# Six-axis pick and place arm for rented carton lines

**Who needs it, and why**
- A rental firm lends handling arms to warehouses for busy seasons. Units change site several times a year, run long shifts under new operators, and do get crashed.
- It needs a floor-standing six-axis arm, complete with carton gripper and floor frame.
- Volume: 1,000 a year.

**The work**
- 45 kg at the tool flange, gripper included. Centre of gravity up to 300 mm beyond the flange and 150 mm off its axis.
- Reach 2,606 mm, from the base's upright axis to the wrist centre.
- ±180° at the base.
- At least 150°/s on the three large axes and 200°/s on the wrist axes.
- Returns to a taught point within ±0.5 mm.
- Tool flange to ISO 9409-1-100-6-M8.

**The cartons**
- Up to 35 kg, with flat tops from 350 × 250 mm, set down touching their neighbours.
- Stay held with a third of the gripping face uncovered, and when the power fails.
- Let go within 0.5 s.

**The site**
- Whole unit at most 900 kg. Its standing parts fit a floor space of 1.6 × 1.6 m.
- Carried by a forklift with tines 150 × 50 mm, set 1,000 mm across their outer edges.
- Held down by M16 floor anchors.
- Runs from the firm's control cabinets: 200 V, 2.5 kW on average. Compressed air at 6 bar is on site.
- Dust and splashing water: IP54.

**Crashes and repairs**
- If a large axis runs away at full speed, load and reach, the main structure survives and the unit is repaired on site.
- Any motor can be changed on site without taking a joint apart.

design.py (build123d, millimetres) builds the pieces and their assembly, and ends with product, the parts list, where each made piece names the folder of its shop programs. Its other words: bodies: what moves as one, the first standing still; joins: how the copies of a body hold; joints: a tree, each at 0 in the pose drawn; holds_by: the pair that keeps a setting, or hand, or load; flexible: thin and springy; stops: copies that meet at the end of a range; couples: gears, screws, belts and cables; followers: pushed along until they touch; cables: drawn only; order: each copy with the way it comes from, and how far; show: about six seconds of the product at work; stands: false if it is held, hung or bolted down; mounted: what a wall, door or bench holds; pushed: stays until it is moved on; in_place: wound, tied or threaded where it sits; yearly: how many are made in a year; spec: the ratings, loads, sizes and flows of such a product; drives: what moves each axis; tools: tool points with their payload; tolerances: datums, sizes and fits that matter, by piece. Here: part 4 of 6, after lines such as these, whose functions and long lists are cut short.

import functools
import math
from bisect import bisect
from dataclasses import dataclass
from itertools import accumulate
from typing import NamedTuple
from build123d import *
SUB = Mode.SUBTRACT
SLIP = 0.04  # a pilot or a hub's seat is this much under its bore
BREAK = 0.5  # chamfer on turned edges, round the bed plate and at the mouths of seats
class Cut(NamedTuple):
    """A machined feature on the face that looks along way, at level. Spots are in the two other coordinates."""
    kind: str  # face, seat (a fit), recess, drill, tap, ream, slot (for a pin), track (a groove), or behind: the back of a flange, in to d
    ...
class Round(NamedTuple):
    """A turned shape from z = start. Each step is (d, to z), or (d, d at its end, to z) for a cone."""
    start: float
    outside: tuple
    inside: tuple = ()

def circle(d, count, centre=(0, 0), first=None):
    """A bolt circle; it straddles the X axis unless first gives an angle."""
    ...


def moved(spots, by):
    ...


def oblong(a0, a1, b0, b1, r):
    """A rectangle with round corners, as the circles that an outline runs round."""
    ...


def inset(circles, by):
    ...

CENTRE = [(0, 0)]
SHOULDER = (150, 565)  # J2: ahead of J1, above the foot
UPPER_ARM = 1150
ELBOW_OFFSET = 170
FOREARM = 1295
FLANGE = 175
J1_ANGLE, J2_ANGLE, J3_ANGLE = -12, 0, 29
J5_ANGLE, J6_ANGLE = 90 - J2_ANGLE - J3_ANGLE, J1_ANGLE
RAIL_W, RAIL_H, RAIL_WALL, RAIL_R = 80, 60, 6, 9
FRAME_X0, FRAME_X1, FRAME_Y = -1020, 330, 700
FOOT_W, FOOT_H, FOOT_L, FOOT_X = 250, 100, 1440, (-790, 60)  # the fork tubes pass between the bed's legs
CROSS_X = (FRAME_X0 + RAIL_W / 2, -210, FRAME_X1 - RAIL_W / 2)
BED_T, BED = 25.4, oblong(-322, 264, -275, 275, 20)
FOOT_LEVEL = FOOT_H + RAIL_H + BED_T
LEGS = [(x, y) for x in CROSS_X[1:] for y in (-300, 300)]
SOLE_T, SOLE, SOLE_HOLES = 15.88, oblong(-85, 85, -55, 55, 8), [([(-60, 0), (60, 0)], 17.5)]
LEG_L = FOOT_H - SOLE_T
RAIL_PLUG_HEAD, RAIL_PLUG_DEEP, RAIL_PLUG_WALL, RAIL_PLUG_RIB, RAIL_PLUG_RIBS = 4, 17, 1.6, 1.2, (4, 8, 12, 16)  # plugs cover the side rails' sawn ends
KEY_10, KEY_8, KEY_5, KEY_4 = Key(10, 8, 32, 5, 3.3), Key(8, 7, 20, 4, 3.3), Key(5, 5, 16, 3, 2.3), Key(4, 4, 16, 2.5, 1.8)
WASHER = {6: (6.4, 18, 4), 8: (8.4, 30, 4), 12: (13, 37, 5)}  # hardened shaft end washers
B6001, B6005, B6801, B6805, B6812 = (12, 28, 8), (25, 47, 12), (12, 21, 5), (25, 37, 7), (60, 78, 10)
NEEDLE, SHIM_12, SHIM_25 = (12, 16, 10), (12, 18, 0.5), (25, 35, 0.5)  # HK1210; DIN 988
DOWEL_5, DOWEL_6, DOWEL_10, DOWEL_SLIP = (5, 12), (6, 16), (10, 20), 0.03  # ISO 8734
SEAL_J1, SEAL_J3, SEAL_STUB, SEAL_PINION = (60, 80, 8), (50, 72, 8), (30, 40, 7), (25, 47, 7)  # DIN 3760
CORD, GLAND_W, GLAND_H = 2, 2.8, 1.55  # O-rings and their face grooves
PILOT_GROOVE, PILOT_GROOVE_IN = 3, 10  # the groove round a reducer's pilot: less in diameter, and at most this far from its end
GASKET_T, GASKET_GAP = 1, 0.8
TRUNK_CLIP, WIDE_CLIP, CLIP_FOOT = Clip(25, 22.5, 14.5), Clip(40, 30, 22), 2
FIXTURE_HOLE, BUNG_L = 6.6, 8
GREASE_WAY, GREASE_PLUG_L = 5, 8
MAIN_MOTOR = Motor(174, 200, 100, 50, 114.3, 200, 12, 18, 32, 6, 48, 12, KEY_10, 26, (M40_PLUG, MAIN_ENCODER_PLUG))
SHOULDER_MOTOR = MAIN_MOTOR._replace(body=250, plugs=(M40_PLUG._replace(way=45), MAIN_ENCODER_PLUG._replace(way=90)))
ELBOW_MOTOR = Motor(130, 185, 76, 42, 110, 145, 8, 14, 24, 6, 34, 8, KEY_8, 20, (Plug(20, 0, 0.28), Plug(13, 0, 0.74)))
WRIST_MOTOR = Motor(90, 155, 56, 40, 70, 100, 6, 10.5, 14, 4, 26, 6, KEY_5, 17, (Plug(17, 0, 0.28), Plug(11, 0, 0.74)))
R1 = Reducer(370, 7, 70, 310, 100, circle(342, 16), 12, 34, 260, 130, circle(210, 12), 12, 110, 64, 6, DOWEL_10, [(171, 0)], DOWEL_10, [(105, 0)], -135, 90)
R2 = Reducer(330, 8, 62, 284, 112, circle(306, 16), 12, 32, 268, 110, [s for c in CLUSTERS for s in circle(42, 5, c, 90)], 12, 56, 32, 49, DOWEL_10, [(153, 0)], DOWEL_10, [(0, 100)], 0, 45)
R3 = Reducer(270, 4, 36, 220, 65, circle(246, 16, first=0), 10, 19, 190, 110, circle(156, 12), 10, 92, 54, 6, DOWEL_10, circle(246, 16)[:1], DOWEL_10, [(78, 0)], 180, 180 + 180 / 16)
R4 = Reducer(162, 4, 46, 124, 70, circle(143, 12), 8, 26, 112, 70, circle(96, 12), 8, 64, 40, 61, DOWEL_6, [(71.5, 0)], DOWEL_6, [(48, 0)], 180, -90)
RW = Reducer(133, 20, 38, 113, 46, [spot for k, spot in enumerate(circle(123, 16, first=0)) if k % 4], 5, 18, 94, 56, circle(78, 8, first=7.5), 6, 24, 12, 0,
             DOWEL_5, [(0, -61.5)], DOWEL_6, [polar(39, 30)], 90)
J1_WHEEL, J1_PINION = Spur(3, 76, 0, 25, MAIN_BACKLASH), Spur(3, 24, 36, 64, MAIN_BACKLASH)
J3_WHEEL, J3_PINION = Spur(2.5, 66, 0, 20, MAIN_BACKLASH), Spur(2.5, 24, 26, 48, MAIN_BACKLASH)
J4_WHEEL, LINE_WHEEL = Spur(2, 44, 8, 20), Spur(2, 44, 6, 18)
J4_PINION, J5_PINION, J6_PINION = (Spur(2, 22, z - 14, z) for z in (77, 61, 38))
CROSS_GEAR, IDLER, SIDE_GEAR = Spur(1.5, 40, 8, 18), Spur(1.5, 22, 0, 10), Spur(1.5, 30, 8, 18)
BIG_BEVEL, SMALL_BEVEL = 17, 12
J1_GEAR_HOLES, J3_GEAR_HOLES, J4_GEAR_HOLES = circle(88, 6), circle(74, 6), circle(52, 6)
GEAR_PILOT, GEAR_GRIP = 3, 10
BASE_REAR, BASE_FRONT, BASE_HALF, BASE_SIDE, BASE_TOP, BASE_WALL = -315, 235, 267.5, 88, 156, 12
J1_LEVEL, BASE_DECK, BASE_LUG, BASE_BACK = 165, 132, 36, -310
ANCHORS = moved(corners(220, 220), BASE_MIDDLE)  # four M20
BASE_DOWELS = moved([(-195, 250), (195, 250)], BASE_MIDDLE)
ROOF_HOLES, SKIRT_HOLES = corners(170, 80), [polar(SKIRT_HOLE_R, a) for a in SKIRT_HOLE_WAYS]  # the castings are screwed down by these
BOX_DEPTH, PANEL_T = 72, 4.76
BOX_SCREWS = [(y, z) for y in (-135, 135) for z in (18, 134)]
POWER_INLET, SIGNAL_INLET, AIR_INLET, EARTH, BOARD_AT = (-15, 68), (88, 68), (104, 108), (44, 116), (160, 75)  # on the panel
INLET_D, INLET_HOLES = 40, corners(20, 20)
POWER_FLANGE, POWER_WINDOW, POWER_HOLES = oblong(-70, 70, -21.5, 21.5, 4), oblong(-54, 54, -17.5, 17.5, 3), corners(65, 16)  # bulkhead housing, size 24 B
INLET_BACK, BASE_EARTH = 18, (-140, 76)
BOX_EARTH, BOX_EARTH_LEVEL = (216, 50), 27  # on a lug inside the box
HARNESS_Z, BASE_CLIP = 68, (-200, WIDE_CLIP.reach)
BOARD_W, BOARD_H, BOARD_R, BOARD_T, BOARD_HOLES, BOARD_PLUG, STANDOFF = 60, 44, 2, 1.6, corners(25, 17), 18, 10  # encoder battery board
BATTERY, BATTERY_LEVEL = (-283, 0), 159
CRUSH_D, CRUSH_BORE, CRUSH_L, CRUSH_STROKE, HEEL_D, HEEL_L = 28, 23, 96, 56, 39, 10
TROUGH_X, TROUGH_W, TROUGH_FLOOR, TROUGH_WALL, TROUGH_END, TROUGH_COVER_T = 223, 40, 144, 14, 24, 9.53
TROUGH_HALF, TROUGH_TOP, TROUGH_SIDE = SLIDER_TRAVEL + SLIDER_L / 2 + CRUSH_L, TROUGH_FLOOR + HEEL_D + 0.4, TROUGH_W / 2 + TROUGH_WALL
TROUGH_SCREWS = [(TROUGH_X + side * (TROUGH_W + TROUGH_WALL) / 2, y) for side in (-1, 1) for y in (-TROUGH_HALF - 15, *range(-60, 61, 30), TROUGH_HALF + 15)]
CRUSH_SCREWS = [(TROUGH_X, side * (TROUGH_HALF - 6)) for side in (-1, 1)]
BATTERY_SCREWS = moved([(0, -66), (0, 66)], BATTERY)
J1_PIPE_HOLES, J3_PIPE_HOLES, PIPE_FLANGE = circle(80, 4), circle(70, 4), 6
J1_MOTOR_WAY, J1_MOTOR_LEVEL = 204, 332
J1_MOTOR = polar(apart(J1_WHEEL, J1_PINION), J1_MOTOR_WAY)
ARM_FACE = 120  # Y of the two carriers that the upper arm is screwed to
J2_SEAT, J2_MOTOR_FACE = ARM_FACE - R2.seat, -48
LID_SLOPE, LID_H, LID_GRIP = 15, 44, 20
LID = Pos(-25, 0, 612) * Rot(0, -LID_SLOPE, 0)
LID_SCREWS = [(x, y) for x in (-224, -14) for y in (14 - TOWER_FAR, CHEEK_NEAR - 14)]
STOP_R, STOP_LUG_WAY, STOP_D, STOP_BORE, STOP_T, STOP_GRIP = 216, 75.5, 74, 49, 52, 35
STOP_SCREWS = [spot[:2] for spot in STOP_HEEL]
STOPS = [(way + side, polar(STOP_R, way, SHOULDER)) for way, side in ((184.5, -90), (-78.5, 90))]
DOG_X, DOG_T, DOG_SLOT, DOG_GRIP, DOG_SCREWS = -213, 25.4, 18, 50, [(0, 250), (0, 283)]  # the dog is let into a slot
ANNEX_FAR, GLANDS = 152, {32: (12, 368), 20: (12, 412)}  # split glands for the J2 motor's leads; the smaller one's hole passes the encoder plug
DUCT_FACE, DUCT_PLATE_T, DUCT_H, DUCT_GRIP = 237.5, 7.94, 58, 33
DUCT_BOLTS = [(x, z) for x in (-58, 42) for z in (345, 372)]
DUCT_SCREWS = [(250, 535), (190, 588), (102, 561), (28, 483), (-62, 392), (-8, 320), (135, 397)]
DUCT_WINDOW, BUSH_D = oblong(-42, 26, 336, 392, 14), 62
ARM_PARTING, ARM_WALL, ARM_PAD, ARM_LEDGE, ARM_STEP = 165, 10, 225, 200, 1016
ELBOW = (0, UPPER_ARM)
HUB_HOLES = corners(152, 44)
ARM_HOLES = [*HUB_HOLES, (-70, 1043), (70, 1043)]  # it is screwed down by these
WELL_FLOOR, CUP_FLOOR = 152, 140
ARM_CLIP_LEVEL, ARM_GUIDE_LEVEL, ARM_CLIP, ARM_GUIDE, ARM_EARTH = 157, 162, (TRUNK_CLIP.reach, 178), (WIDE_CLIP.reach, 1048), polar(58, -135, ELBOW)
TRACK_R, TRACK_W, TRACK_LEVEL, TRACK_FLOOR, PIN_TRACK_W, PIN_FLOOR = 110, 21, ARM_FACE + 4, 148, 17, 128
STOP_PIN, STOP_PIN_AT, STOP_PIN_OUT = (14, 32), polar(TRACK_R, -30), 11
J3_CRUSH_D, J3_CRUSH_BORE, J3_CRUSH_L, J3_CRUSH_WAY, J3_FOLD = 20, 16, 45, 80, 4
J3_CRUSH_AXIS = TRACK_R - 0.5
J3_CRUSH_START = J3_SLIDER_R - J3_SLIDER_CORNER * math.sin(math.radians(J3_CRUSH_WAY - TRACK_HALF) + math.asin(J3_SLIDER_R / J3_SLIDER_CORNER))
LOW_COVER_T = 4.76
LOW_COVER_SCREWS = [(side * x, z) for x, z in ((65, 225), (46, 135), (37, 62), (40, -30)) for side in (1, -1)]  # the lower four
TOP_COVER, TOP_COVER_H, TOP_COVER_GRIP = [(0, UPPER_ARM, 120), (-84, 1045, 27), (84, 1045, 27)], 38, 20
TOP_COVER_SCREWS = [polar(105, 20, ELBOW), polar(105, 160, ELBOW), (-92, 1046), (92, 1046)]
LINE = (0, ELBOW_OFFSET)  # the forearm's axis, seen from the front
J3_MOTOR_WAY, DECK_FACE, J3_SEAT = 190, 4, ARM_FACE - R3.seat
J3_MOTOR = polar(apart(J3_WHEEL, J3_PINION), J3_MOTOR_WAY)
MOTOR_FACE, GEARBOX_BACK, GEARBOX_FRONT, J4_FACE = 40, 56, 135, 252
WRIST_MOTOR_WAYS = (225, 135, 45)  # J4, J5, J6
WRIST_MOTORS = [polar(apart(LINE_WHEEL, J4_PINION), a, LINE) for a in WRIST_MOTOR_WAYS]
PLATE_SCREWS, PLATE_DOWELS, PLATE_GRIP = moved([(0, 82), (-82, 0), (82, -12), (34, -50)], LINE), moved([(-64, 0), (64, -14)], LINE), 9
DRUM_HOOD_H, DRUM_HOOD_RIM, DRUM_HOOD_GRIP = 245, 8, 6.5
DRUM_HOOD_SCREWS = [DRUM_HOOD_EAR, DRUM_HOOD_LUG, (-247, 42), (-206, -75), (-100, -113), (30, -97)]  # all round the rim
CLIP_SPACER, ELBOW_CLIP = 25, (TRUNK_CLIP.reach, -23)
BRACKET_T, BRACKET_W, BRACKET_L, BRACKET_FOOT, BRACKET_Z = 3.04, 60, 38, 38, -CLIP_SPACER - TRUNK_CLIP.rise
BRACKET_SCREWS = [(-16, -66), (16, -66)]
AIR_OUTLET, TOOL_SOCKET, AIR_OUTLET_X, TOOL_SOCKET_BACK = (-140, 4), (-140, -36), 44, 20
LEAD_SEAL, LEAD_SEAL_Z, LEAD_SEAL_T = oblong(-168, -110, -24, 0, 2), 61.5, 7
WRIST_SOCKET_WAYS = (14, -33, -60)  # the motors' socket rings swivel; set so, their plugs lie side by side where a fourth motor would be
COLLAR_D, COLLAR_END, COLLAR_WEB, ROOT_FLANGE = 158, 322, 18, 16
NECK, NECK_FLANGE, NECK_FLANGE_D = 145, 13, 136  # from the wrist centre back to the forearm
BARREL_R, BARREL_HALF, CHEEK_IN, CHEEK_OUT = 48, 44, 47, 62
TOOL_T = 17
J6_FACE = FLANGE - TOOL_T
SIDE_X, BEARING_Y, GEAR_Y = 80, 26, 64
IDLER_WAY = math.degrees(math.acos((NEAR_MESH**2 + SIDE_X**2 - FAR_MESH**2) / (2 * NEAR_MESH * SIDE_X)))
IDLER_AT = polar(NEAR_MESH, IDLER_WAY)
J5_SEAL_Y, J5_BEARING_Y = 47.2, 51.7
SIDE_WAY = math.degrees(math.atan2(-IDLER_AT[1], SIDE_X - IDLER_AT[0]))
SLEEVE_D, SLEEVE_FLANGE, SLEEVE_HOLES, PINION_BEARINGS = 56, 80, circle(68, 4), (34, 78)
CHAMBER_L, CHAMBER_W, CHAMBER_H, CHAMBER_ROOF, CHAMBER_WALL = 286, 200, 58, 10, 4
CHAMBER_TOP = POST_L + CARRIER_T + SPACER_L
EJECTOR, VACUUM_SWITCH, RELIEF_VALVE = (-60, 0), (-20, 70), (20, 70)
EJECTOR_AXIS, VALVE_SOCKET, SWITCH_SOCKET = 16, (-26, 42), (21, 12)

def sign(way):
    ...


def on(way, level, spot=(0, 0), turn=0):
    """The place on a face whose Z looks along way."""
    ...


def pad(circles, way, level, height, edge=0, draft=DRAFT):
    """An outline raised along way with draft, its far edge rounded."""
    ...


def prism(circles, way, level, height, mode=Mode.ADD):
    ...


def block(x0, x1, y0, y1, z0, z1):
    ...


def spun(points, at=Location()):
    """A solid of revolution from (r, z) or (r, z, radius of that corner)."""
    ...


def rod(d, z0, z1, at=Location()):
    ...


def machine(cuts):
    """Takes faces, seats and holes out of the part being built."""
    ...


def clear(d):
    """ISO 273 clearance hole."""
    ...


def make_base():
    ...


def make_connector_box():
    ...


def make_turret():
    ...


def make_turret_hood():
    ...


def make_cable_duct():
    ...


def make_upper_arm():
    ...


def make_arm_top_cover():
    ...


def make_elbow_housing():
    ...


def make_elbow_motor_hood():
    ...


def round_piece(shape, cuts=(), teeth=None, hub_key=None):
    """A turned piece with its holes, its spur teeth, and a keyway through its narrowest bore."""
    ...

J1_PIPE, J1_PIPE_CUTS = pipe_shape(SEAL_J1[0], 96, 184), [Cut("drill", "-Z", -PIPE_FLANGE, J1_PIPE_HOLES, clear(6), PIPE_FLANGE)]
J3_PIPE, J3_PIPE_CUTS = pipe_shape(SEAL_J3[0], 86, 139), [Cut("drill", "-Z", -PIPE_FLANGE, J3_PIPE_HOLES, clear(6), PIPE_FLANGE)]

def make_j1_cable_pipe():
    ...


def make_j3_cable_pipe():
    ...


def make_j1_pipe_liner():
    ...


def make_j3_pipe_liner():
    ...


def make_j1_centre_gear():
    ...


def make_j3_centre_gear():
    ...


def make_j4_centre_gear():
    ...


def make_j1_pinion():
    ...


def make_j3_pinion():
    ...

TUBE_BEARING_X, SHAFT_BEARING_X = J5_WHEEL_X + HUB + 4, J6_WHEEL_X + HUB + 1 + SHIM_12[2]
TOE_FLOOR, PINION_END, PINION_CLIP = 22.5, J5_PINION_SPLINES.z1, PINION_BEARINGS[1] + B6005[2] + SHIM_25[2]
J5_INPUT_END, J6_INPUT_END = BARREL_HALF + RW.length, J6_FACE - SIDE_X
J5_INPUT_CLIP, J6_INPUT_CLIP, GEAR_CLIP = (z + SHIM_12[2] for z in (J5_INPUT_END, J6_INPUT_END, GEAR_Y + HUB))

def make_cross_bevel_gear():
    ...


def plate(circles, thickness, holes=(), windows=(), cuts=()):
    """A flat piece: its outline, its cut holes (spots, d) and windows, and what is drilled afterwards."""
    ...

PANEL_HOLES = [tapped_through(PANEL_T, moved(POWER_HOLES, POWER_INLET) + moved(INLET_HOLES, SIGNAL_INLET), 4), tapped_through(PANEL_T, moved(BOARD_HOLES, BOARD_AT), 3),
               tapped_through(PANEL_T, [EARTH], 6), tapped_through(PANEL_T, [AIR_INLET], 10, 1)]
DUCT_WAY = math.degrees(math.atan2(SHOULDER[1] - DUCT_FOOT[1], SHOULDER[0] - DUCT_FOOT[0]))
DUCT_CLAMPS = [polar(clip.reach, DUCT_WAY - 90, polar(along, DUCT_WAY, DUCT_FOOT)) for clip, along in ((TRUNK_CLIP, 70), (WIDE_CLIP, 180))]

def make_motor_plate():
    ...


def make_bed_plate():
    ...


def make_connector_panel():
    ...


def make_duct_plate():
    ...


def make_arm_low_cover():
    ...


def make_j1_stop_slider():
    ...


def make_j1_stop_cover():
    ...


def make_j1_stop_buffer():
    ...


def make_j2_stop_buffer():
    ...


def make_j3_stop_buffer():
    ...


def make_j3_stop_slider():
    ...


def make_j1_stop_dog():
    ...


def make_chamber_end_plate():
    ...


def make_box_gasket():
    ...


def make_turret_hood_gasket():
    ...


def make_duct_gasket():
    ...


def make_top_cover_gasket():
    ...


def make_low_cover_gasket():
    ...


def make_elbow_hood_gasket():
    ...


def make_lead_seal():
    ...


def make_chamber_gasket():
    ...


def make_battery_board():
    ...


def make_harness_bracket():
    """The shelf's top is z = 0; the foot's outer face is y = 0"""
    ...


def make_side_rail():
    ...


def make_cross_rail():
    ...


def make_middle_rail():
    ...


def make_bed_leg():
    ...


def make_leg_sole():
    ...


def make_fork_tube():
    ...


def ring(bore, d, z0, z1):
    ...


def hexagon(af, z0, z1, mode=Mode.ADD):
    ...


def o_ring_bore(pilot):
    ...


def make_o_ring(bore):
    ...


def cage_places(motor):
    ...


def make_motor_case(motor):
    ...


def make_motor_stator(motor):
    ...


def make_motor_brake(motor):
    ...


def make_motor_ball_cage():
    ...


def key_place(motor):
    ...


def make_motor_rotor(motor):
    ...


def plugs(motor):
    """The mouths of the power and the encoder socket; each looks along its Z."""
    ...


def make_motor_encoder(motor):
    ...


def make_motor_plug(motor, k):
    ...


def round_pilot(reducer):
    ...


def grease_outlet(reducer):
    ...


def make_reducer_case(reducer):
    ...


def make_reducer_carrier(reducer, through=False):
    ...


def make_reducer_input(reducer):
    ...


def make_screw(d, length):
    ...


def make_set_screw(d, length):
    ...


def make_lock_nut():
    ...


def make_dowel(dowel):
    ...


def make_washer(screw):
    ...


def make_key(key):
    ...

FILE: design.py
def make_shaft_seal(seal):
    """Its open side, which faces the grease, is up."""
    bore, d, width = (seal[0] - SLIP) / 2, seal[1] / 2, seal[2]
    t = min(width / 8, (d - bore) / 6)
    with BuildPart() as part:
        add(spun([(bore + t, 0), (d, 0), (d, width), (d - 2 * t, width), (d - 2 * t, 2 * t), (bore + 3 * t, 2 * t), (bore + 3 * t, width - t), (bore, width - t), (bore, width - 3 * t)]))
    return part.part


def make_v_ring():
    """As fitted, 7 wide; its lip is up."""
    r = BUSH_D / 2
    with BuildPart() as part:
        add(spun([(r + 0.6, 0), (r + 5, 0), (r + 5, 4), (r + 1.5, 4.8), (r + 6, 6.4), (r + 5.8, 7.1), (r - 0.9, 5.4), (r - 0.9, 4)]))
    return part.part


def make_grease_nipple():
    with BuildPart() as part:
        add(spun([(1, -5.5), (5, -5.5), (5, 3), (2.5, 5), (2.5, 6.5), (3.25, 8), (2.2, 10.5), (1, 10.5)]))
        hexagon(11, 0, 3)
    return part.part


def make_grease_plug():
    return make_set_screw(10, GREASE_PLUG_L)


def make_cable_gland(d, bore):
    with BuildPart() as part:
        add(spun([(0, -9), (d / 2, -9), (d / 2, 8), (d / 2 + 1.5, 8), (d / 2 + 1.5, d + 6, 3), (0, d + 6)]))
        hexagon(1.2 * d, 0, 5)
        hexagon(1.2 * d, 9, 18)
        add(rod(bore, -9, d + 6), mode=SUB)
    return part.part


def make_air_fitting():
    with BuildPart() as part:
        add([rod(10, -8, 0), rod(12, 0, 18)])
        hexagon(14, 0, 8)
        add(rod(6.2, -8, 18), mode=SUB)
    return part.part


def make_power_inlet():
    """Rectangular and keyed, so that no other plug of the robot goes on it."""
    with BuildPart() as part:
        add(plate(POWER_FLANGE, 4, [(POWER_HOLES, clear(4))]))
        prism(oblong(-60, 60, -21.5, 21.5, 4), "+Z", 0, 28)
        prism(inset(POWER_WINDOW, 0.5), "-Z", 0, INLET_BACK)
        prism(POWER_WINDOW, "+Z", 10, 18, SUB)
        add(block(50, 55, -2, 2, 10, 28))
        for d, xs, ys in ((6, (-45, -33, -21), (-8, 8)), (4, (-9,), (-11, 0, 11)), (2.5, (1, 8, 15), (-10, 0, 10)), (1.6, (26, 32, 38), (-12, -4, 4, 12)), (4, (46,), (-11, 11))):  # J1 and J2, J3, wrist, brakes, earth
            add([rod(d, 10, 24, Pos(x, y)) for x in xs for y in ys])
    return part.part


def make_tool_socket():
    with BuildPart() as part:
        add([rod(12, -TOOL_SOCKET_BACK, 0), rod(16, -9, 0), rod(15, 0, 13)])
        hexagon(19, 0, 4)
        add(ring(8.2, 12, 5, 13), mode=SUB)
    return part.part


def make_signal_inlet():
    """Keyed round receptacle with a square flange."""
    with BuildPart() as part:
        add(plate(oblong(-26, 26, -26, 26, 4), 4, [(INLET_HOLES, clear(4))]))
        add(rod(INLET_D - 1, -INLET_BACK, 22))
        add([rod(34, 8, 22), block(-1.5, 1.5, 0, 18.5, 8, 22)], mode=SUB)
        add([rod(1.6, 8, 18, Pos(*spot)) for spot in circle(27, 18) + circle(18, 12) + circle(9, 6) + CENTRE])
    return part.part


def make_standoff():
    with BuildPart() as part:
        hexagon(5.5, 0, STANDOFF)
        add(rod(3, -4.5, 0))
        add(rod(3, STANDOFF - 7, STANDOFF), mode=SUB)
    return part.part


CASE_SCREWS = [(-15, 0), (15, 0)]
CELL_D, CELL_L, CELLS, CASE, CASE_H = 26.2, 50, [(0, 27 * k - 40.5) for k in range(4)], oblong(-21, 21, -58, 58, 6), 60


def make_battery_case():
    with BuildPart() as part:
        add(plate(oblong(-21, 21, -76, 76, 6), 6, [(moved(BATTERY_SCREWS, (-BATTERY[0], 0)), clear(6))]))
        prism(CASE, "+Z", 0, CASE_H)
        add([rod(CELL_D + 0.2, CASE_H - CELL_L, CASE_H, Pos(*spot)) for spot in CELLS], mode=SUB)
        machine([Cut("drill", "+Z", CASE_H, CASE_SCREWS, 4, 12)])
    return part.part


def make_battery_lid():
    with BuildPart() as part:
        add(pad(CASE, "+Z", 0, 10, 2))
        machine([Cut("drill", "+Z", 10, CASE_SCREWS, clear(4), 10)])
    return part.part


def make_harness_clamp(clip):
    """A P-clip; its screw is at the origin and the cables run along Y."""
    with BuildPart() as part:
        add([block(-8, clip.reach, -7.5, 7.5, 0, CLIP_FOOT), rod(clip.d + 3, -7.5, 7.5, on("+Y", 0, (clip.reach, clip.rise)))])
        add([rod(clip.d, -8, 8, on("+Y", 0, (clip.reach, clip.rise + 0.1))), rod(clear(6), 0, CLIP_FOOT)], mode=SUB)
    return part.part


def make_rail_plug():
    """The rail's end is z = 0."""
    end = oblong(-RAIL_W / 2, RAIL_W / 2, -RAIL_H / 2, RAIL_H / 2, RAIL_R)
    sleeve = RAIL_WALL + RAIL_PLUG_RIB
    with BuildPart() as part:
        prism(end, "+Z", 0, RAIL_PLUG_HEAD)
        fillet(part.faces().sort_by(Axis.Z)[-1].edges(), RAIL_PLUG_HEAD / 2)
        prism(inset(end, sleeve), "-Z", 0, RAIL_PLUG_DEEP)
        for deep in RAIL_PLUG_RIBS:
            prism(inset(end, RAIL_WALL), "+Z", -deep, RAIL_PLUG_RIB)
        with BuildSketch():
            RectangleRounded(*(size - 2 * (sleeve + RAIL_PLUG_WALL) for size in (RAIL_W, RAIL_H)), BREAK)
        extrude(amount=-RAIL_PLUG_DEEP, mode=SUB)
    return part.part


def make_cable_bush():
    return round_piece(Round(-3, ((BUSH_D + 5, 0), (BUSH_D - 0.3, DUCT_PLATE_T + 0.2), (BUSH_D + 1.2, BUSH_D - 0.3, DUCT_PLATE_T + 4), (BUSH_D - 0.3, 20)), ((BUSH_D - 3.3, 20),)))


STRAP_X, HOSE_Y, TOOL_LEAD = FOREARM - NECK - 11, -NECK_FLANGE_D / 2 - 6, 5.5  # the gripper's lead runs this far beside the hose


def make_hose_strap():
    with BuildPart() as part:
        add([rod(NECK_FLANGE_D + 3, 0, 9), rod(12, 0, 9, Pos(HOSE_Y, 0)), rod(9, 0, 9, Pos(HOSE_Y, -TOOL_LEAD))])
        add([rod(NECK_FLANGE_D, 0, 9), rod(6.4, 0, 9, Pos(HOSE_Y, 0)), rod(5, 0, 9, Pos(HOSE_Y, -TOOL_LEAD))], mode=SUB)
    return part.part


def make_relief_valve():
    """Its port is down; air comes in through the filter on top."""
    with BuildPart() as part:
        add([rod(10, -8, 0), rod(13, 6, 28)])
        hexagon(14, 0, 6)
    return part.part


def make_vacuum_switch():
    """Its port is down."""
    with BuildPart() as part:
        add([rod(10, -8, 0), rod(18, 6, 30)])
        hexagon(17, 0, 6)
    return part.part


def make_ejector():
    """Vacuum port down, air inlet and M12 socket toward +Y, silencer toward -Y, the two valves toward -X. Nozzles, valve ways and non-return flap are inside"""
    axis = on("+Y", 0, (0, EJECTOR_AXIS))
    with BuildPart() as part:
        add([pad(oblong(-15, 15, -30, 30, 4), "+Z", 0, 30, 2, 0), rod(20, -10, 0), rod(22, -75, 0, axis), rod(13, 0, 46, axis)])
        add([pad(oblong(-42, -10, y, y + 25, 2), "+Z", 4, 24, 1, 0) for y in (-26, 1)])
        add([rod(12, 20, VALVE_SOCKET[1], on("+Y", 0, (VALVE_SOCKET[0], EJECTOR_AXIS))), rod(8, 10, SWITCH_SOCKET[0], on("+X", 0, (SWITCH_SOCKET[1], EJECTOR_AXIS)))])
        add([rod(12, -10, EJECTOR_AXIS), rod(6.2, -75, 46, axis)], mode=SUB)
    return part.part



AT_BASE = Pos(0, 0, FOOT_LEVEL) * Rot(0, 0, 180)
AT_TURRET = AT_BASE * Rot(0, 0, J1_ANGLE)
AT_ARM = AT_TURRET * Pos(SHOULDER[0], 0, SHOULDER[1]) * Rot(0, J2_ANGLE, 0)
AT_ELBOW = AT_ARM * Pos(0, 0, UPPER_ARM) * Rot(0, J3_ANGLE, 0)
AT_LINE = AT_ELBOW * on("+X", 0, LINE)  # Z along the forearm

AT_WRIST = AT_ELBOW * Pos(FOREARM, 0, ELBOW_OFFSET)
AT_HEAD = AT_WRIST * Rot(0, J5_ANGLE, 0)
AT_TOOL = AT_HEAD * on("+X", FLANGE) * Rot(0, 0, 90 + J6_ANGLE)


def meshed(wheel, pinion, way, turn=0):
    """How far a pinion is turned that lies along way from a wheel which is turned by turn."""
    return way + 180 + (180 + (way - turn) * wheel.teeth) / pinion.teeth


def each_at(frame, way, level, spots):
    return [frame * on(way, level, spot) for spot in spots]


def up(z):
    return Pos(0, 0, z)


def keyed(key, d, z):
    return Pos(d / 2 - key.in_shaft, 0, z)


def case_screws(at, reducer):
    return each_at(at, "+Z", reducer.grip - reducer.seat, reducer.case_holes)


def dowels(at, z, spots, dowel):
    return each_at(at, "+Z", z - dowel[1] / 2, spots)


def case_dowels(at, reducer):
    return dowels(at, -reducer.seat, reducer.case_dowels, reducer.case_dowel)


def carrier_dowels(at, reducer):
    return dowels(at, 0, reducer.carrier_dowels, reducer.carrier_dowel)


def pipe_mouths(at, pipe):
    return [at * up(pipe.start), at * on("-Z", pipe.inside[-1][-1])]


def motor_screws(at, motor):
    return each_at(at, "-Z", -motor.flange, circle(motor.circle, 4))


IN_GROOVE = up(CORD / 2 - GLAND_H)
PANEL_X = BASE_BACK - BOX_DEPTH - 2 * GASKET_GAP - PANEL_T
AT_PANEL = AT_BASE * on("+X", PANEL_X)
AT_BOX = AT_BASE * on("-X", BASE_BACK - GASKET_GAP, turn=180)
AT_BOARD = AT_PANEL * on("+Z", PANEL_T + STANDOFF, BOARD_AT, 180)
AT_BATTERY = AT_BASE * on("+Z", BATTERY_LEVEL, BATTERY)
AT_SLIDER = AT_BASE * on("+Z", TROUGH_FLOOR, (TROUGH_X, 0), 90)  # X along the trough
AT_J2_STOPS = [AT_TURRET * on("+Y", J2_SEAT, spot, way) for way, spot in STOPS]
AT_TRACK = AT_ARM * on("-Y", TRACK_FLOOR, ELBOW, -90)
AT_J1_PIPE, AT_J3_PIPE = AT_BASE * up(BASE_DECK), AT_ARM * on("-Y", CUP_FLOOR, ELBOW)
AT_EARTHS = [AT_PANEL * on("+Z", PANEL_T, EARTH), AT_BASE * on("-X", BASE_BACK, BASE_EARTH), AT_ARM * on("+Y", CUP_FLOOR, ARM_EARTH), AT_BOX * on("+Z", BOX_EARTH_LEVEL, BOX_EARTH)]
DUCT_LEVEL = DUCT_FACE + DUCT_PLATE_T
AT_BRACKET = AT_ELBOW * Pos(0, DECK_FACE, BRACKET_Z)
AT_DRUM_HOOD = AT_ELBOW * Pos(0, DECK_FACE - GASKET_GAP, 0)
AT_LID, AT_DUCT = AT_TURRET * LID * up(GASKET_GAP), AT_TURRET * Pos(0, DUCT_LEVEL + GASKET_GAP, 0)
AT_LOW_COVER, AT_TOP_COVER = AT_ARM * on("-Y", ARM_PAD + GASKET_GAP + LOW_COVER_T), AT_ARM * Pos(0, ARM_LEDGE + GASKET_GAP, 0)
AT_WIDE_CLIPS = [AT_BASE * on("-Z", HARNESS_Z + WIDE_CLIP.rise, BASE_CLIP, -90), AT_TURRET * on("+Y", DUCT_LEVEL, DUCT_CLAMPS[1], DUCT_WAY + 90), AT_ARM * on("+Y", ARM_GUIDE_LEVEL, ARM_GUIDE, 180)]
AT_CLIPS = [AT_TURRET * on("+Y", DUCT_LEVEL, DUCT_CLAMPS[0], DUCT_WAY + 90), AT_ARM * on("+Y", ARM_CLIP_LEVEL, ARM_CLIP, 180), AT_BRACKET * on("+Z", CLIP_SPACER, ELBOW_CLIP, 180)]

AT_R1 = AT_TURRET * on("-Z", J1_LEVEL)
AT_R1_CARRIER = AT_BASE * on("-Z", J1_LEVEL)
AT_R2 = AT_TURRET * on("+Y", ARM_FACE, SHOULDER)
AT_R2_CARRIER = AT_ARM * on("+Y", ARM_FACE, turn=180)
AT_R3 = AT_ELBOW * on("+Y", ARM_FACE)
AT_R3_CARRIER = AT_ARM * on("+Y", ARM_FACE, ELBOW)
AT_R4 = AT_LINE * up(J4_FACE)
AT_R5 = AT_HEAD * on("+Y", -BARREL_HALF)
AT_R5_CARRIER = AT_WRIST * on("+Y", -BARREL_HALF, turn=180)
AT_R6 = AT_HEAD * on("+X", J6_FACE)
AT_R6_CARRIER = AT_TOOL * up(-TOOL_T)
# Grease goes in at a gear room's nipple, through the reducer, and out at these; the gear room's own plug only vents it at the first filling
AT_OUTLETS = [at * grease_outlet(reducer) for at, reducer in ((AT_R1, R1), (AT_R2, R2), (AT_R3, R3), (AT_R4, R4))]
AT_J1_GEAR, AT_J3_GEAR, AT_J4_GEAR = (at * on("-Z", GEAR_PILOT - r.length - r.tail) for at, r in ((AT_R1, R1), (AT_R3, R3), (AT_R4, R4)))

AT_J1_MOTOR, AT_J1_ROTOR = (AT_TURRET * on("-Z", J1_MOTOR_LEVEL, J1_MOTOR, turn) for turn in (0, meshed(J1_WHEEL, J1_PINION, J1_MOTOR_WAY)))
AT_J2_MOTOR, AT_J2_ROTOR = (AT_TURRET * on("+Y", J2_MOTOR_FACE, SHOULDER, turn) for turn in (-90, 0))
AT_J3_MOTOR = AT_ELBOW * on("+Y", DECK_FACE, J3_MOTOR)
AT_J3_ROTOR = AT_ELBOW * on("+Y", DECK_FACE, J3_MOTOR, meshed(J3_WHEEL, J3_PINION, J3_MOTOR_WAY))
AT_WRIST_MOTORS = [AT_ELBOW * on("+X", MOTOR_FACE, spot, turn) for spot, turn in zip(WRIST_MOTORS, (-90, -90, 180))]
AT_WRIST_ENCODERS = [AT_ELBOW * on("+X", MOTOR_FACE, spot, way) for spot, way in zip(WRIST_MOTORS, WRIST_SOCKET_WAYS)]
AT_WRIST_ROTORS = [AT_ELBOW * on("+X", MOTOR_FACE, spot, meshed(LINE_WHEEL, J4_PINION, way)) for spot, way in zip(WRIST_MOTORS, WRIST_MOTOR_WAYS)]

HALF_TOOTH = 180 / SMALL_BEVEL
CROSS_TURN = HALF_TOOTH + J5_ANGLE
IDLER_TURN = meshed(CROSS_GEAR, IDLER, IDLER_WAY, CROSS_TURN)
SIDE_TURN = meshed(IDLER, SIDE_GEAR, SIDE_WAY, IDLER_TURN)
AT_NECK = AT_WRIST * on("-X", 0)
AT_J5_BEVEL = AT_WRIST * on("-Y", 0, turn=180)
AT_CROSS = AT_HEAD * on("+Y", 0, turn=CROSS_TURN)
AT_IDLER = AT_HEAD * on("+Y", CHEEK_OUT, IDLER_AT, IDLER_TURN)
AT_SIDE = AT_HEAD * on("+Y", 0, (SIDE_X, 0), SIDE_TURN)
AT_J6_BEVEL = AT_HEAD * on("+X", SIDE_X, turn=SIDE_TURN + HALF_TOOTH)
AT_6001 = [*(at * up(z) for at in (AT_CROSS, AT_SIDE) for z in (BEARING_Y, GEAR_Y - B6001[2])), AT_LINE * up(GEARBOX_BACK - B6001[2])]
AT_6005 = [AT_NECK * up(z) for z in PINION_BEARINGS]
AT_6801 = [AT_NECK * up(TOE_FLOOR), AT_NECK * up(TOE_FLOOR + B6801[2]), AT_LINE * up(SHAFT_BEARING_X)]
AT_6812 = AT_WRIST * on("+Y", J5_BEARING_Y)
SHIMMED_CLIPS = ((AT_CROSS, GEAR_CLIP), (AT_SIDE, GEAR_CLIP), (AT_J5_BEVEL, J5_INPUT_CLIP), (AT_J6_BEVEL, J6_INPUT_CLIP))
AT_SHIMS = [at * up(z - SHIM_12[2]) for at, z in ((AT_CROSS, BEARING_Y), (AT_SIDE, BEARING_Y), (AT_J5_BEVEL, BARREL_HALF), (AT_J6_BEVEL, J6_INPUT_END - RW.length), (AT_LINE, SHAFT_BEARING_X), (AT_NECK, TOE_FLOOR), *SHIMMED_CLIPS)]
AT_GEAR_COVER = AT_HEAD * Pos(0, CHEEK_OUT + GASKET_GAP, 0)
AT_CHAMBER = AT_TOOL * on("-Z", CHAMBER_TOP + CHAMBER_H / 2)
AT_EJECTOR = AT_CHAMBER * on("+Z", CHAMBER_H / 2, EJECTOR)
AT_SWITCH = AT_CHAMBER * on("+Z", CHAMBER_H / 2, VACUUM_SWITCH)


if __name__ == "__main__":
    fork_tube, side_rail, cross_rail, stop_ring, chamber_gasket = make_fork_tube(), make_side_rail(), make_cross_rail(), make_j2_stop_buffer(), make_chamber_gasket()
    cross_bevel, end_plate, box_gasket, nipple, plug = make_cross_bevel_gear(), make_chamber_end_plate(), make_box_gasket(), make_grease_nipple(), make_grease_plug()
    rail_y, rail_z = FRAME_Y - RAIL_W / 2, FOOT_H + RAIL_H / 2
    assembly = Compound(children=[
        *[Pos(x, 0, FOOT_H / 2) * Rot(0, 0, 90) * fork_tube for x in FOOT_X],  # Fork tube
        *[Pos((FRAME_X0 + FRAME_X1) / 2, y, rail_z) * side_rail for y in (-rail_y, rail_y)],  # Side rail
        *[on(way, x, (y, rail_z)) * make_rail_plug() for y in (-rail_y, rail_y) for way, x in (("-X", FRAME_X0), ("+X", FRAME_X1))],  # Rail plug
        *[Pos(x, 0, rail_z) * Rot(0, 0, 90) * cross_rail for x in CROSS_X],  # Cross rail
        Pos((CROSS_X[0] + CROSS_X[1]) / 2, 0, rail_z) * make_middle_rail(),  # Middle rail-1
        *[on("+Z", SOLE_T + LEG_L / 2, spot) * Rot(0, 90, 0) * make_bed_leg() for spot in LEGS],  # Bed leg
        *[Pos(*spot) * make_leg_sole() for spot in LEGS],  # Leg sole
        AT_BASE * up(-BED_T) * make_bed_plate(),  # Bed plate-1

        AT_BASE * make_base(),  # Base-1
        *[at * make_screw(20, 60) for at in each_at(AT_BASE, "+Z", BASE_LUG, ANCHORS)],  # Base bolt
        *[at * make_dowel(DOWEL_10) for at in dowels(AT_BASE, 0, BASE_DOWELS, DOWEL_10)],  # Base dowel
        *[at * ring(0, FIXTURE_HOLE + 0.2, 0, BUNG_L) for at in each_at(AT_BASE, "-Z", BASE_TOP, ROOF_HOLES)],  # Base bung
        *[AT_BASE * on("+X", x) * box_gasket for x in (BASE_BACK - GASKET_T, PANEL_X + PANEL_T)],  # Box gasket
        AT_BOX * make_connector_box(),  # Connector box-1
        AT_PANEL * make_connector_panel(),  # Connector panel-1
        *[at * make_screw(6, 90) for at in each_at(AT_PANEL, "-Z", 0, BOX_SCREWS)],  # Panel screw
        AT_PANEL * on("-Z", 0, POWER_INLET) * make_power_inlet(),  # Power connector-1
        AT_PANEL * on("-Z", 0, SIGNAL_INLET) * make_signal_inlet(),  # Signal connector-1
        *[at * make_screw(4, 10) for at in each_at(AT_PANEL, "-Z", -4, PANEL_HOLES[0].spots)],  # Connector screw
        *[at * ring(6.4, 11, 0, 1) for at in AT_EARTHS],  # Earth washer
        *[at * up(1) * ring(6.4, 12, 0, 1) for at in AT_EARTHS],  # Earth terminal
        *[at * up(2) * make_screw(6, 8) for at in AT_EARTHS[:3]],  # Earth screw
        AT_EARTHS[3] * up(2) * make_screw(6, 14),  # Box earth screw-1
        *[at * make_air_fitting() for at in (AT_PANEL * on("-Z", 0, AIR_INLET), AT_DRUM_HOOD * on("+X", AIR_OUTLET_X, AIR_OUTLET))],  # Air fitting
        *[at * make_standoff() for at in each_at(AT_BOARD, "+Z", -STANDOFF, BOARD_HOLES)],  # Standoff
        AT_BOARD * make_battery_board(),  # Battery board-1
        *[at * make_screw(3, 6) for at in each_at(AT_BOARD, "+Z", BOARD_T, BOARD_HOLES)],  # Board screw
        AT_BATTERY * make_battery_case(),  # Battery case-1
        *[at * make_screw(6, 16) for at in each_at(AT_BASE, "+Z", BATTERY_LEVEL + 6, BATTERY_SCREWS)],  # Battery case screw
        *[at * ring(0, CELL_D, 0, CELL_L) for at in each_at(AT_BATTERY, "+Z", CASE_H - CELL_L, CELLS)],  # Cell
        AT_BATTERY * up(CASE_H) * make_battery_lid(),  # Battery lid-1
        *[at * make_screw(4, 20) for at in each_at(AT_BATTERY, "+Z", CASE_H + 10, CASE_SCREWS)],  # Battery lid screw
        AT_SLIDER * up(0.1) * make_j1_stop_slider(),  # J1 stop slider-1
        *[AT_SLIDER * on(way, -sign(way) * TROUGH_HALF, (0, HEEL_D / 2)) * make_j1_stop_buffer() for way in ("+X", "-X")],  # J1 stop buffer
        AT_BASE * up(TROUGH_TOP) * make_j1_stop_cover(),  # J1 stop cover-1
        *[at * make_screw(8, 25) for at in each_at(AT_BASE, "+Z", TROUGH_TOP + TROUGH_COVER_T, TROUGH_SCREWS)],  # Stop cover screw
        *[at * make_set_screw(6, 10) for at in each_at(AT_BASE, "+Z", TROUGH_FLOOR + HEEL_D + 10, CRUSH_SCREWS)],  # Buffer set screw
        *[at * make_harness_clamp(WIDE_CLIP) for at in AT_WIDE_CLIPS],  # Wide harness clip
        *[at * make_harness_clamp(TRUNK_CLIP) for at in AT_CLIPS],  # Harness clip
        *[at * up(CLIP_FOOT) * make_screw(6, 8) for at in AT_WIDE_CLIPS + AT_CLIPS[:2]],  # Harness clip screw

        AT_R1 * make_reducer_case(R1),  # J1 reducer case-1
        AT_R1_CARRIER * make_reducer_carrier(R1),  # J1 reducer carrier-1
        AT_R1 * make_reducer_input(R1),  # J1 reducer input-1
        AT_R1 * round_pilot(R1) * make_o_ring(R1.pilot - PILOT_GROOVE),  # J1 case O-ring-1
        AT_R1_CARRIER * IN_GROOVE * make_o_ring(o_ring_bore(R1.spigot)),  # J1 O-ring-1
        *[at * make_screw(12, 50) for at in case_screws(AT_R1, R1)],  # J1 case screw
        *[at * make_screw(12, 50) for at in each_at(AT_BASE, "-Z", BASE_DECK, R1.carrier_holes)],  # J1 carrier screw
        *[at * make_dowel(DOWEL_10) for at in case_dowels(AT_R1, R1) + carrier_dowels(AT_R1_CARRIER, R1)],  # J1 dowel
        AT_J1_GEAR * make_j1_centre_gear(),  # J1 centre gear-1
        *[at * make_screw(6, 20) for at in each_at(AT_J1_GEAR, "+Z", GEAR_PILOT + GEAR_GRIP, J1_GEAR_HOLES)],  # J1 gear screw
        AT_J1_PIPE * make_j1_cable_pipe(),  # J1 cable pipe-1
        *[at * make_j1_pipe_liner() for at in pipe_mouths(AT_J1_PIPE, J1_PIPE)],  # J1 pipe liner
        AT_BASE * on("-Z", BASE_DECK) * IN_GROOVE * make_o_ring(SEAL_J1[0]),  # J1 pipe O-ring-1
        *[at * make_screw(6, 16) for at in each_at(AT_BASE, "-Z", BASE_DECK - PIPE_FLANGE, J1_PIPE_HOLES)],  # J1 pipe screw
        AT_TURRET * on("-Z", 310) * make_shaft_seal(SEAL_J1),  # J1 lip seal-1
        AT_TURRET * make_turret(),  # Turret-1
        AT_TURRET * on("-Y", DOG_T / 2) * make_j1_stop_dog(),  # J1 stop dog-1
        *[at * make_screw(12, 70) for at in each_at(AT_TURRET, "-X", DOG_X - DOG_GRIP, DOG_SCREWS)],  # Dog screw
        AT_J1_MOTOR * make_motor_case(MAIN_MOTOR),  # Main motor case-1
        AT_J1_MOTOR * make_motor_stator(MAIN_MOTOR),  # Main motor stator-1
        AT_J1_MOTOR * make_motor_brake(MAIN_MOTOR),  # Main motor brake-1
        AT_J1_MOTOR * make_motor_encoder(MAIN_MOTOR),  # Main motor encoder-1
        AT_J1_MOTOR * plugs(MAIN_MOTOR)[0] * make_motor_plug(MAIN_MOTOR, 0),  # Main power plug-1
        *[at * plugs(motor)[1] * make_motor_plug(MAIN_MOTOR, 1) for at, motor in ((AT_J1_MOTOR, MAIN_MOTOR), (AT_J2_MOTOR, SHOULDER_MOTOR))],  # Main encoder plug
        AT_J1_ROTOR * make_motor_rotor(MAIN_MOTOR),  # Main motor rotor-1
        AT_J1_MOTOR * IN_GROOVE * make_o_ring(o_ring_bore(MAIN_MOTOR.pilot)),  # Main motor O-ring-1
        AT_J1_ROTOR * keyed(KEY_10, *key_place(MAIN_MOTOR)) * make_key(KEY_10),  # Main motor key-1
        *[at * make_screw(12, 35) for at in motor_screws(AT_J1_MOTOR, MAIN_MOTOR)],  # J1 motor screw
        AT_J1_ROTOR * make_j1_pinion(),  # J1 pinion-1
        AT_J1_ROTOR * up(MAIN_MOTOR.reach + 1) * make_washer(12),  # Main pinion washer-1
        AT_J1_ROTOR * up(MAIN_MOTOR.reach + 1 + WASHER[12][2]) * make_screw(12, 25),  # Main pinion screw-1
        AT_TURRET * LID * make_turret_hood_gasket(),  # Turret hood gasket-1
        AT_LID * make_turret_hood(),  # Turret hood-1
        *[at * make_screw(6, 30) for at in each_at(AT_LID, "+Z", LID_GRIP, LID_SCREWS)],  # Turret hood screw
        AT_TURRET * on("-Y", -ANNEX_FAR, GLANDS[32]) * make_cable_gland(32, 16),  # Power cable gland-1
        AT_TURRET * on("-Y", -ANNEX_FAR, GLANDS[20]) * make_cable_gland(20, 7),  # Cable gland-1

        AT_R2 * make_reducer_case(R2),  # J2 reducer case-1
        AT_R2_CARRIER * make_reducer_carrier(R2),  # J2 reducer carrier-1
        AT_R2 * make_reducer_input(R2),  # J2 reducer input-1
        AT_R2 * round_pilot(R2) * make_o_ring(R2.pilot - PILOT_GROOVE),  # J2 case O-ring-1
        *[at * IN_GROOVE * make_o_ring(o_ring_bore(R2.spigot)) for at in (AT_R2_CARRIER, AT_R3_CARRIER)],  # Arm O-ring
        *[at * make_screw(12, 50) for at in case_screws(AT_R2, R2)],  # J2 case screw
        *[at * make_screw(12, 50) for at in each_at(AT_ARM, "+Y", WELL_FLOOR, R2.carrier_holes)],  # J2 carrier screw
        *[at * make_dowel(DOWEL_10) for at in case_dowels(AT_R2, R2) + carrier_dowels(AT_R2_CARRIER, R2)],  # J2 dowel
        AT_J2_MOTOR * make_motor_case(SHOULDER_MOTOR),  # Shoulder motor case-1
        AT_J2_MOTOR * make_motor_stator(SHOULDER_MOTOR),  # Shoulder motor stator-1
        AT_J2_MOTOR * make_motor_brake(SHOULDER_MOTOR),  # Shoulder motor brake-1
        AT_J2_MOTOR * make_motor_encoder(SHOULDER_MOTOR),  # Shoulder motor encoder-1
        AT_J2_MOTOR * plugs(SHOULDER_MOTOR)[0] * make_motor_plug(SHOULDER_MOTOR, 0),  # Shoulder power plug-1
        AT_J2_ROTOR * make_motor_rotor(SHOULDER_MOTOR),  # Shoulder motor rotor-1
        AT_J2_MOTOR * IN_GROOVE * make_o_ring(o_ring_bore(SHOULDER_MOTOR.pilot)),  # Shoulder motor O-ring-1
        AT_J2_ROTOR * keyed(KEY_10, *key_place(SHOULDER_MOTOR)) * make_key(KEY_10),  # Shoulder motor key-1
        *[at * make_screw(12, 35) for at in motor_screws(AT_J2_MOTOR, SHOULDER_MOTOR)],  # J2 motor screw
        *[at * stop_ring for at in AT_J2_STOPS],  # J2 stop buffer
        *[at * make_screw(8, 45) for stop in AT_J2_STOPS for at in each_at(stop, "+Z", STOP_GRIP, STOP_SCREWS)],  # J2 stop screw
        AT_ARM * make_upper_arm(),  # Upper arm-1
        *[at * ring(0, FIXTURE_HOLE + 0.2, 0, BUNG_L) for at in each_at(AT_ARM, "+Y", 132, ARM_HOLES) + each_at(AT_ARM, "-Y", 207, HUB_HOLES)],  # Arm bung
        AT_ARM * on("-Y", ARM_PAD + GASKET_T) * make_low_cover_gasket(),  # Low cover gasket-1
        AT_LOW_COVER * make_arm_low_cover(),  # Arm low cover-1
        *[at * make_screw(6, 16) for at in each_at(AT_LOW_COVER, "-Z", 0, LOW_COVER_SCREWS)],  # Low cover screw
        AT_ARM * on("-Y", ARM_LEDGE + GASKET_T) * make_top_cover_gasket(),  # Top cover gasket-1
        AT_TOP_COVER * make_arm_top_cover(),  # Arm top cover-1
        *[at * make_screw(6, 30) for at in each_at(AT_TOP_COVER, "+Y", TOP_COVER_GRIP, TOP_COVER_SCREWS)],  # Top cover screw
        AT_TURRET * on("-Y", DUCT_LEVEL) * make_duct_plate(),  # Duct plate-1
        *[at * make_screw(8, 20) for at in each_at(AT_TURRET, "+Y", DUCT_LEVEL, DUCT_BOLTS)],  # Duct plate screw
        AT_TURRET * on("-Y", DUCT_LEVEL, SHOULDER) * make_cable_bush(),  # Cable bush-1
        AT_TURRET * on("-Y", DUCT_FACE, SHOULDER) * make_v_ring(),  # Bush V-ring-1
        AT_TURRET * on("-Y", DUCT_LEVEL + GASKET_T) * make_duct_gasket(),  # Duct gasket-1
        AT_DUCT * make_cable_duct(),  # Cable duct-1
        *[at * make_screw(6, 40) for at in each_at(AT_DUCT, "+Y", DUCT_GRIP, DUCT_SCREWS)],  # Duct screw

        AT_R3 * make_reducer_case(R3),  # J3 reducer case-1
        AT_R3_CARRIER * make_reducer_carrier(R3),  # J3 reducer carrier-1
        AT_R3 * make_reducer_input(R3),  # J3 reducer input-1
        AT_R3 * round_pilot(R3) * make_o_ring(R3.pilot - PILOT_GROOVE),  # J3 case O-ring-1
        *[at * make_screw(10, 35) for at in case_screws(AT_R3, R3)],  # J3 case screw
        *[at * make_screw(10, 35) for at in each_at(AT_ARM, "+Y", CUP_FLOOR, moved(R3.carrier_holes, ELBOW))],  # J3 carrier screw
        *[at * make_dowel(DOWEL_10) for at in case_dowels(AT_R3, R3) + carrier_dowels(AT_R3_CARRIER, R3)],  # J3 dowel
        AT_R3 * on("-Z", STOP_PIN_OUT - R3.front, STOP_PIN_AT) * make_dowel(STOP_PIN),  # J3 stop pin-1
        AT_TRACK * up(0.3) * make_j3_stop_slider(),  # J3 stop slider-1
        *[AT_TRACK * Rot(0, 0, sign(way) * J3_CRUSH_WAY) * on(way, sign(way) * J3_CRUSH_START, (J3_CRUSH_AXIS, J3_CRUSH_D / 2)) * make_j3_stop_buffer() for way in ("-Y", "+Y")],  # J3 stop buffer
        AT_J3_GEAR * make_j3_centre_gear(),  # J3 centre gear-1
        *[at * make_screw(6, 20) for at in each_at(AT_J3_GEAR, "+Z", GEAR_PILOT + GEAR_GRIP, J3_GEAR_HOLES)],  # J3 gear screw
        AT_J3_PIPE * make_j3_cable_pipe(),  # J3 cable pipe-1
        *[at * make_j3_pipe_liner() for at in pipe_mouths(AT_J3_PIPE, J3_PIPE)],  # J3 pipe liner
        AT_ARM * on("+Y", CUP_FLOOR, ELBOW) * IN_GROOVE * make_o_ring(SEAL_J3[0]),  # J3 pipe O-ring-1
        *[at * make_screw(6, 14) for at in each_at(AT_ARM, "+Y", CUP_FLOOR + PIPE_FLANGE, moved(J3_PIPE_HOLES, ELBOW))],  # J3 pipe screw
        AT_ELBOW * on("+Y", DECK_FACE + 2) * make_shaft_seal(SEAL_J3),  # J3 lip seal-1
        AT_ELBOW * make_elbow_housing(),  # Elbow housing-1
        AT_J3_MOTOR * make_motor_case(ELBOW_MOTOR),  # Elbow motor case-1
        AT_J3_MOTOR * make_motor_stator(ELBOW_MOTOR),  # Elbow motor stator-1
        AT_J3_MOTOR * make_motor_brake(ELBOW_MOTOR),  # Elbow motor brake-1
        AT_J3_MOTOR * make_motor_encoder(ELBOW_MOTOR),  # Elbow motor encoder-1
        AT_J3_MOTOR * plugs(ELBOW_MOTOR)[0] * make_motor_plug(ELBOW_MOTOR, 0),  # Elbow power plug-1
        AT_J3_MOTOR * plugs(ELBOW_MOTOR)[1] * make_motor_plug(ELBOW_MOTOR, 1),  # Elbow encoder plug-1
        AT_J3_ROTOR * make_motor_rotor(ELBOW_MOTOR),  # Elbow motor rotor-1
        AT_J3_MOTOR * IN_GROOVE * make_o_ring(o_ring_bore(ELBOW_MOTOR.pilot)),  # Elbow motor O-ring-1
        AT_J3_ROTOR * keyed(KEY_8, *key_place(ELBOW_MOTOR)) * make_key(KEY_8),  # Elbow motor key-1
        *[at * make_screw(8, 25) for at in motor_screws(AT_J3_MOTOR, ELBOW_MOTOR)],  # J3 motor screw
        AT_J3_ROTOR * make_j3_pinion(),  # J3 pinion-1
        AT_J3_ROTOR * up(ELBOW_MOTOR.reach + 1) * make_washer(8),  # Elbow pinion washer-1
        AT_J3_ROTOR * up(ELBOW_MOTOR.reach + 1 + WASHER[8][2]) * make_screw(8, 20),  # Elbow pinion screw-1
        AT_BRACKET * make_harness_bracket(),  # Harness bracket-1
        *[at * make_screw(6, 14) for at in each_at(AT_ELBOW, "-Y", DECK_FACE - BRACKET_T, BRACKET_SCREWS)],  # Bracket screw
        AT_CLIPS[2] * up(-CLIP_SPACER) * ring(6.4, 13, 0, CLIP_SPACER),  # Clip spacer-1
        AT_CLIPS[2] * up(CLIP_FOOT) * make_screw(6, 40),  # Elbow clip screw-1

        AT_BRACKET * on("-Z", -BRACKET_T, ELBOW_CLIP) * make_lock_nut(),  # Elbow clip nut-1
        AT_ELBOW * on("-Y", DECK_FACE) * make_elbow_hood_gasket(),  # Elbow hood gasket-1
        AT_DRUM_HOOD * up(LEAD_SEAL_Z) * make_lead_seal(),  # Lead seal-1
        AT_DRUM_HOOD * on("+X", AIR_OUTLET_X, TOOL_SOCKET) * make_tool_socket(),  # Tool socket-1
        AT_DRUM_HOOD * make_elbow_motor_hood(),  # Elbow motor hood-1
        *[at * make_screw(6, 20) for at in each_at(AT_DRUM_HOOD, "-Y", -DRUM_HOOD_GRIP, DRUM_HOOD_SCREWS)],  # Elbow hood screw

        AT_R4 * make_reducer_case(R4),  # J4 reducer case-1
        AT_R4 * make_reducer_carrier(R4),  # J4 reducer carrier-1
        AT_R4 * make_reducer_input(R4),  # J4 reducer input-1
        AT_R4 * round_pilot(R4) * make_o_ring(R4.pilot - PILOT_GROOVE),  # J4 case O-ring-1
        AT_R4 * IN_GROOVE * make_o_ring(o_ring_bore(R4.spigot)),  # J4 O-ring-1
        *[at * make_screw(8, 40) for at in case_screws(AT_R4, R4)],  # J4 case screw
        *[at * make_screw(8, 30) for at in each_at(AT_R4, "+Z", COLLAR_WEB, R4.carrier_holes)],  # J4 carrier screw
        *[at * make_dowel(DOWEL_6) for at in case_dowels(AT_R4, R4) + carrier_dowels(AT_R4, R4)],  # J4 dowel
        AT_J4_GEAR * make_j4_centre_gear(),  # J4 centre gear-1
        AT_J4_GEAR * up(GEAR_PILOT) * make_shaft_seal(SEAL_STUB),  # Stub lip seal-1
        *[at * make_screw(4, 20) for at in each_at(AT_J4_GEAR, "+Z", GEAR_PILOT + GEAR_GRIP, J4_GEAR_HOLES)],  # J4 gear screw
        AT_ELBOW * on("+X", MOTOR_FACE) * make_motor_plate(),  # Motor plate-1
        *[at * make_dowel(DOWEL_6) for at in each_at(AT_ELBOW, "+X", GEARBOX_BACK - DOWEL_6[1] / 2, PLATE_DOWELS)],  # Plate dowel
        *[at * make_screw(6, 20) for at in each_at(AT_ELBOW, "-X", GEARBOX_BACK - PLATE_GRIP, PLATE_SCREWS)],  # Plate screw
        *[at * make_motor_case(WRIST_MOTOR) for at in AT_WRIST_MOTORS],  # Wrist motor case
        *[at * make_motor_stator(WRIST_MOTOR) for at in AT_WRIST_MOTORS],  # Wrist motor stator
        *[at * make_motor_brake(WRIST_MOTOR) for at in AT_WRIST_MOTORS],  # Wrist motor brake
        *[at * make_motor_encoder(WRIST_MOTOR) for at in AT_WRIST_ENCODERS],  # Wrist motor encoder
        *[at * plugs(WRIST_MOTOR)[0] * make_motor_plug(WRIST_MOTOR, 0) for at in AT_WRIST_ENCODERS],  # Wrist power plug
        *[at * plugs(WRIST_MOTOR)[1] * make_motor_plug(WRIST_MOTOR, 1) for at in AT_WRIST_ENCODERS],  # Wrist encoder plug
        *[at * up(z) * make_motor_ball_cage() for at in AT_WRIST_MOTORS for z in cage_places(WRIST_MOTOR)],  # Wrist motor ball cage
        *[at * make_motor_rotor(WRIST_MOTOR) for at in AT_WRIST_ROTORS],  # Wrist motor rotor
        *[at * IN_GROOVE * make_o_ring(o_ring_bore(WRIST_MOTOR.pilot)) for at in AT_WRIST_MOTORS],  # Wrist motor O-ring
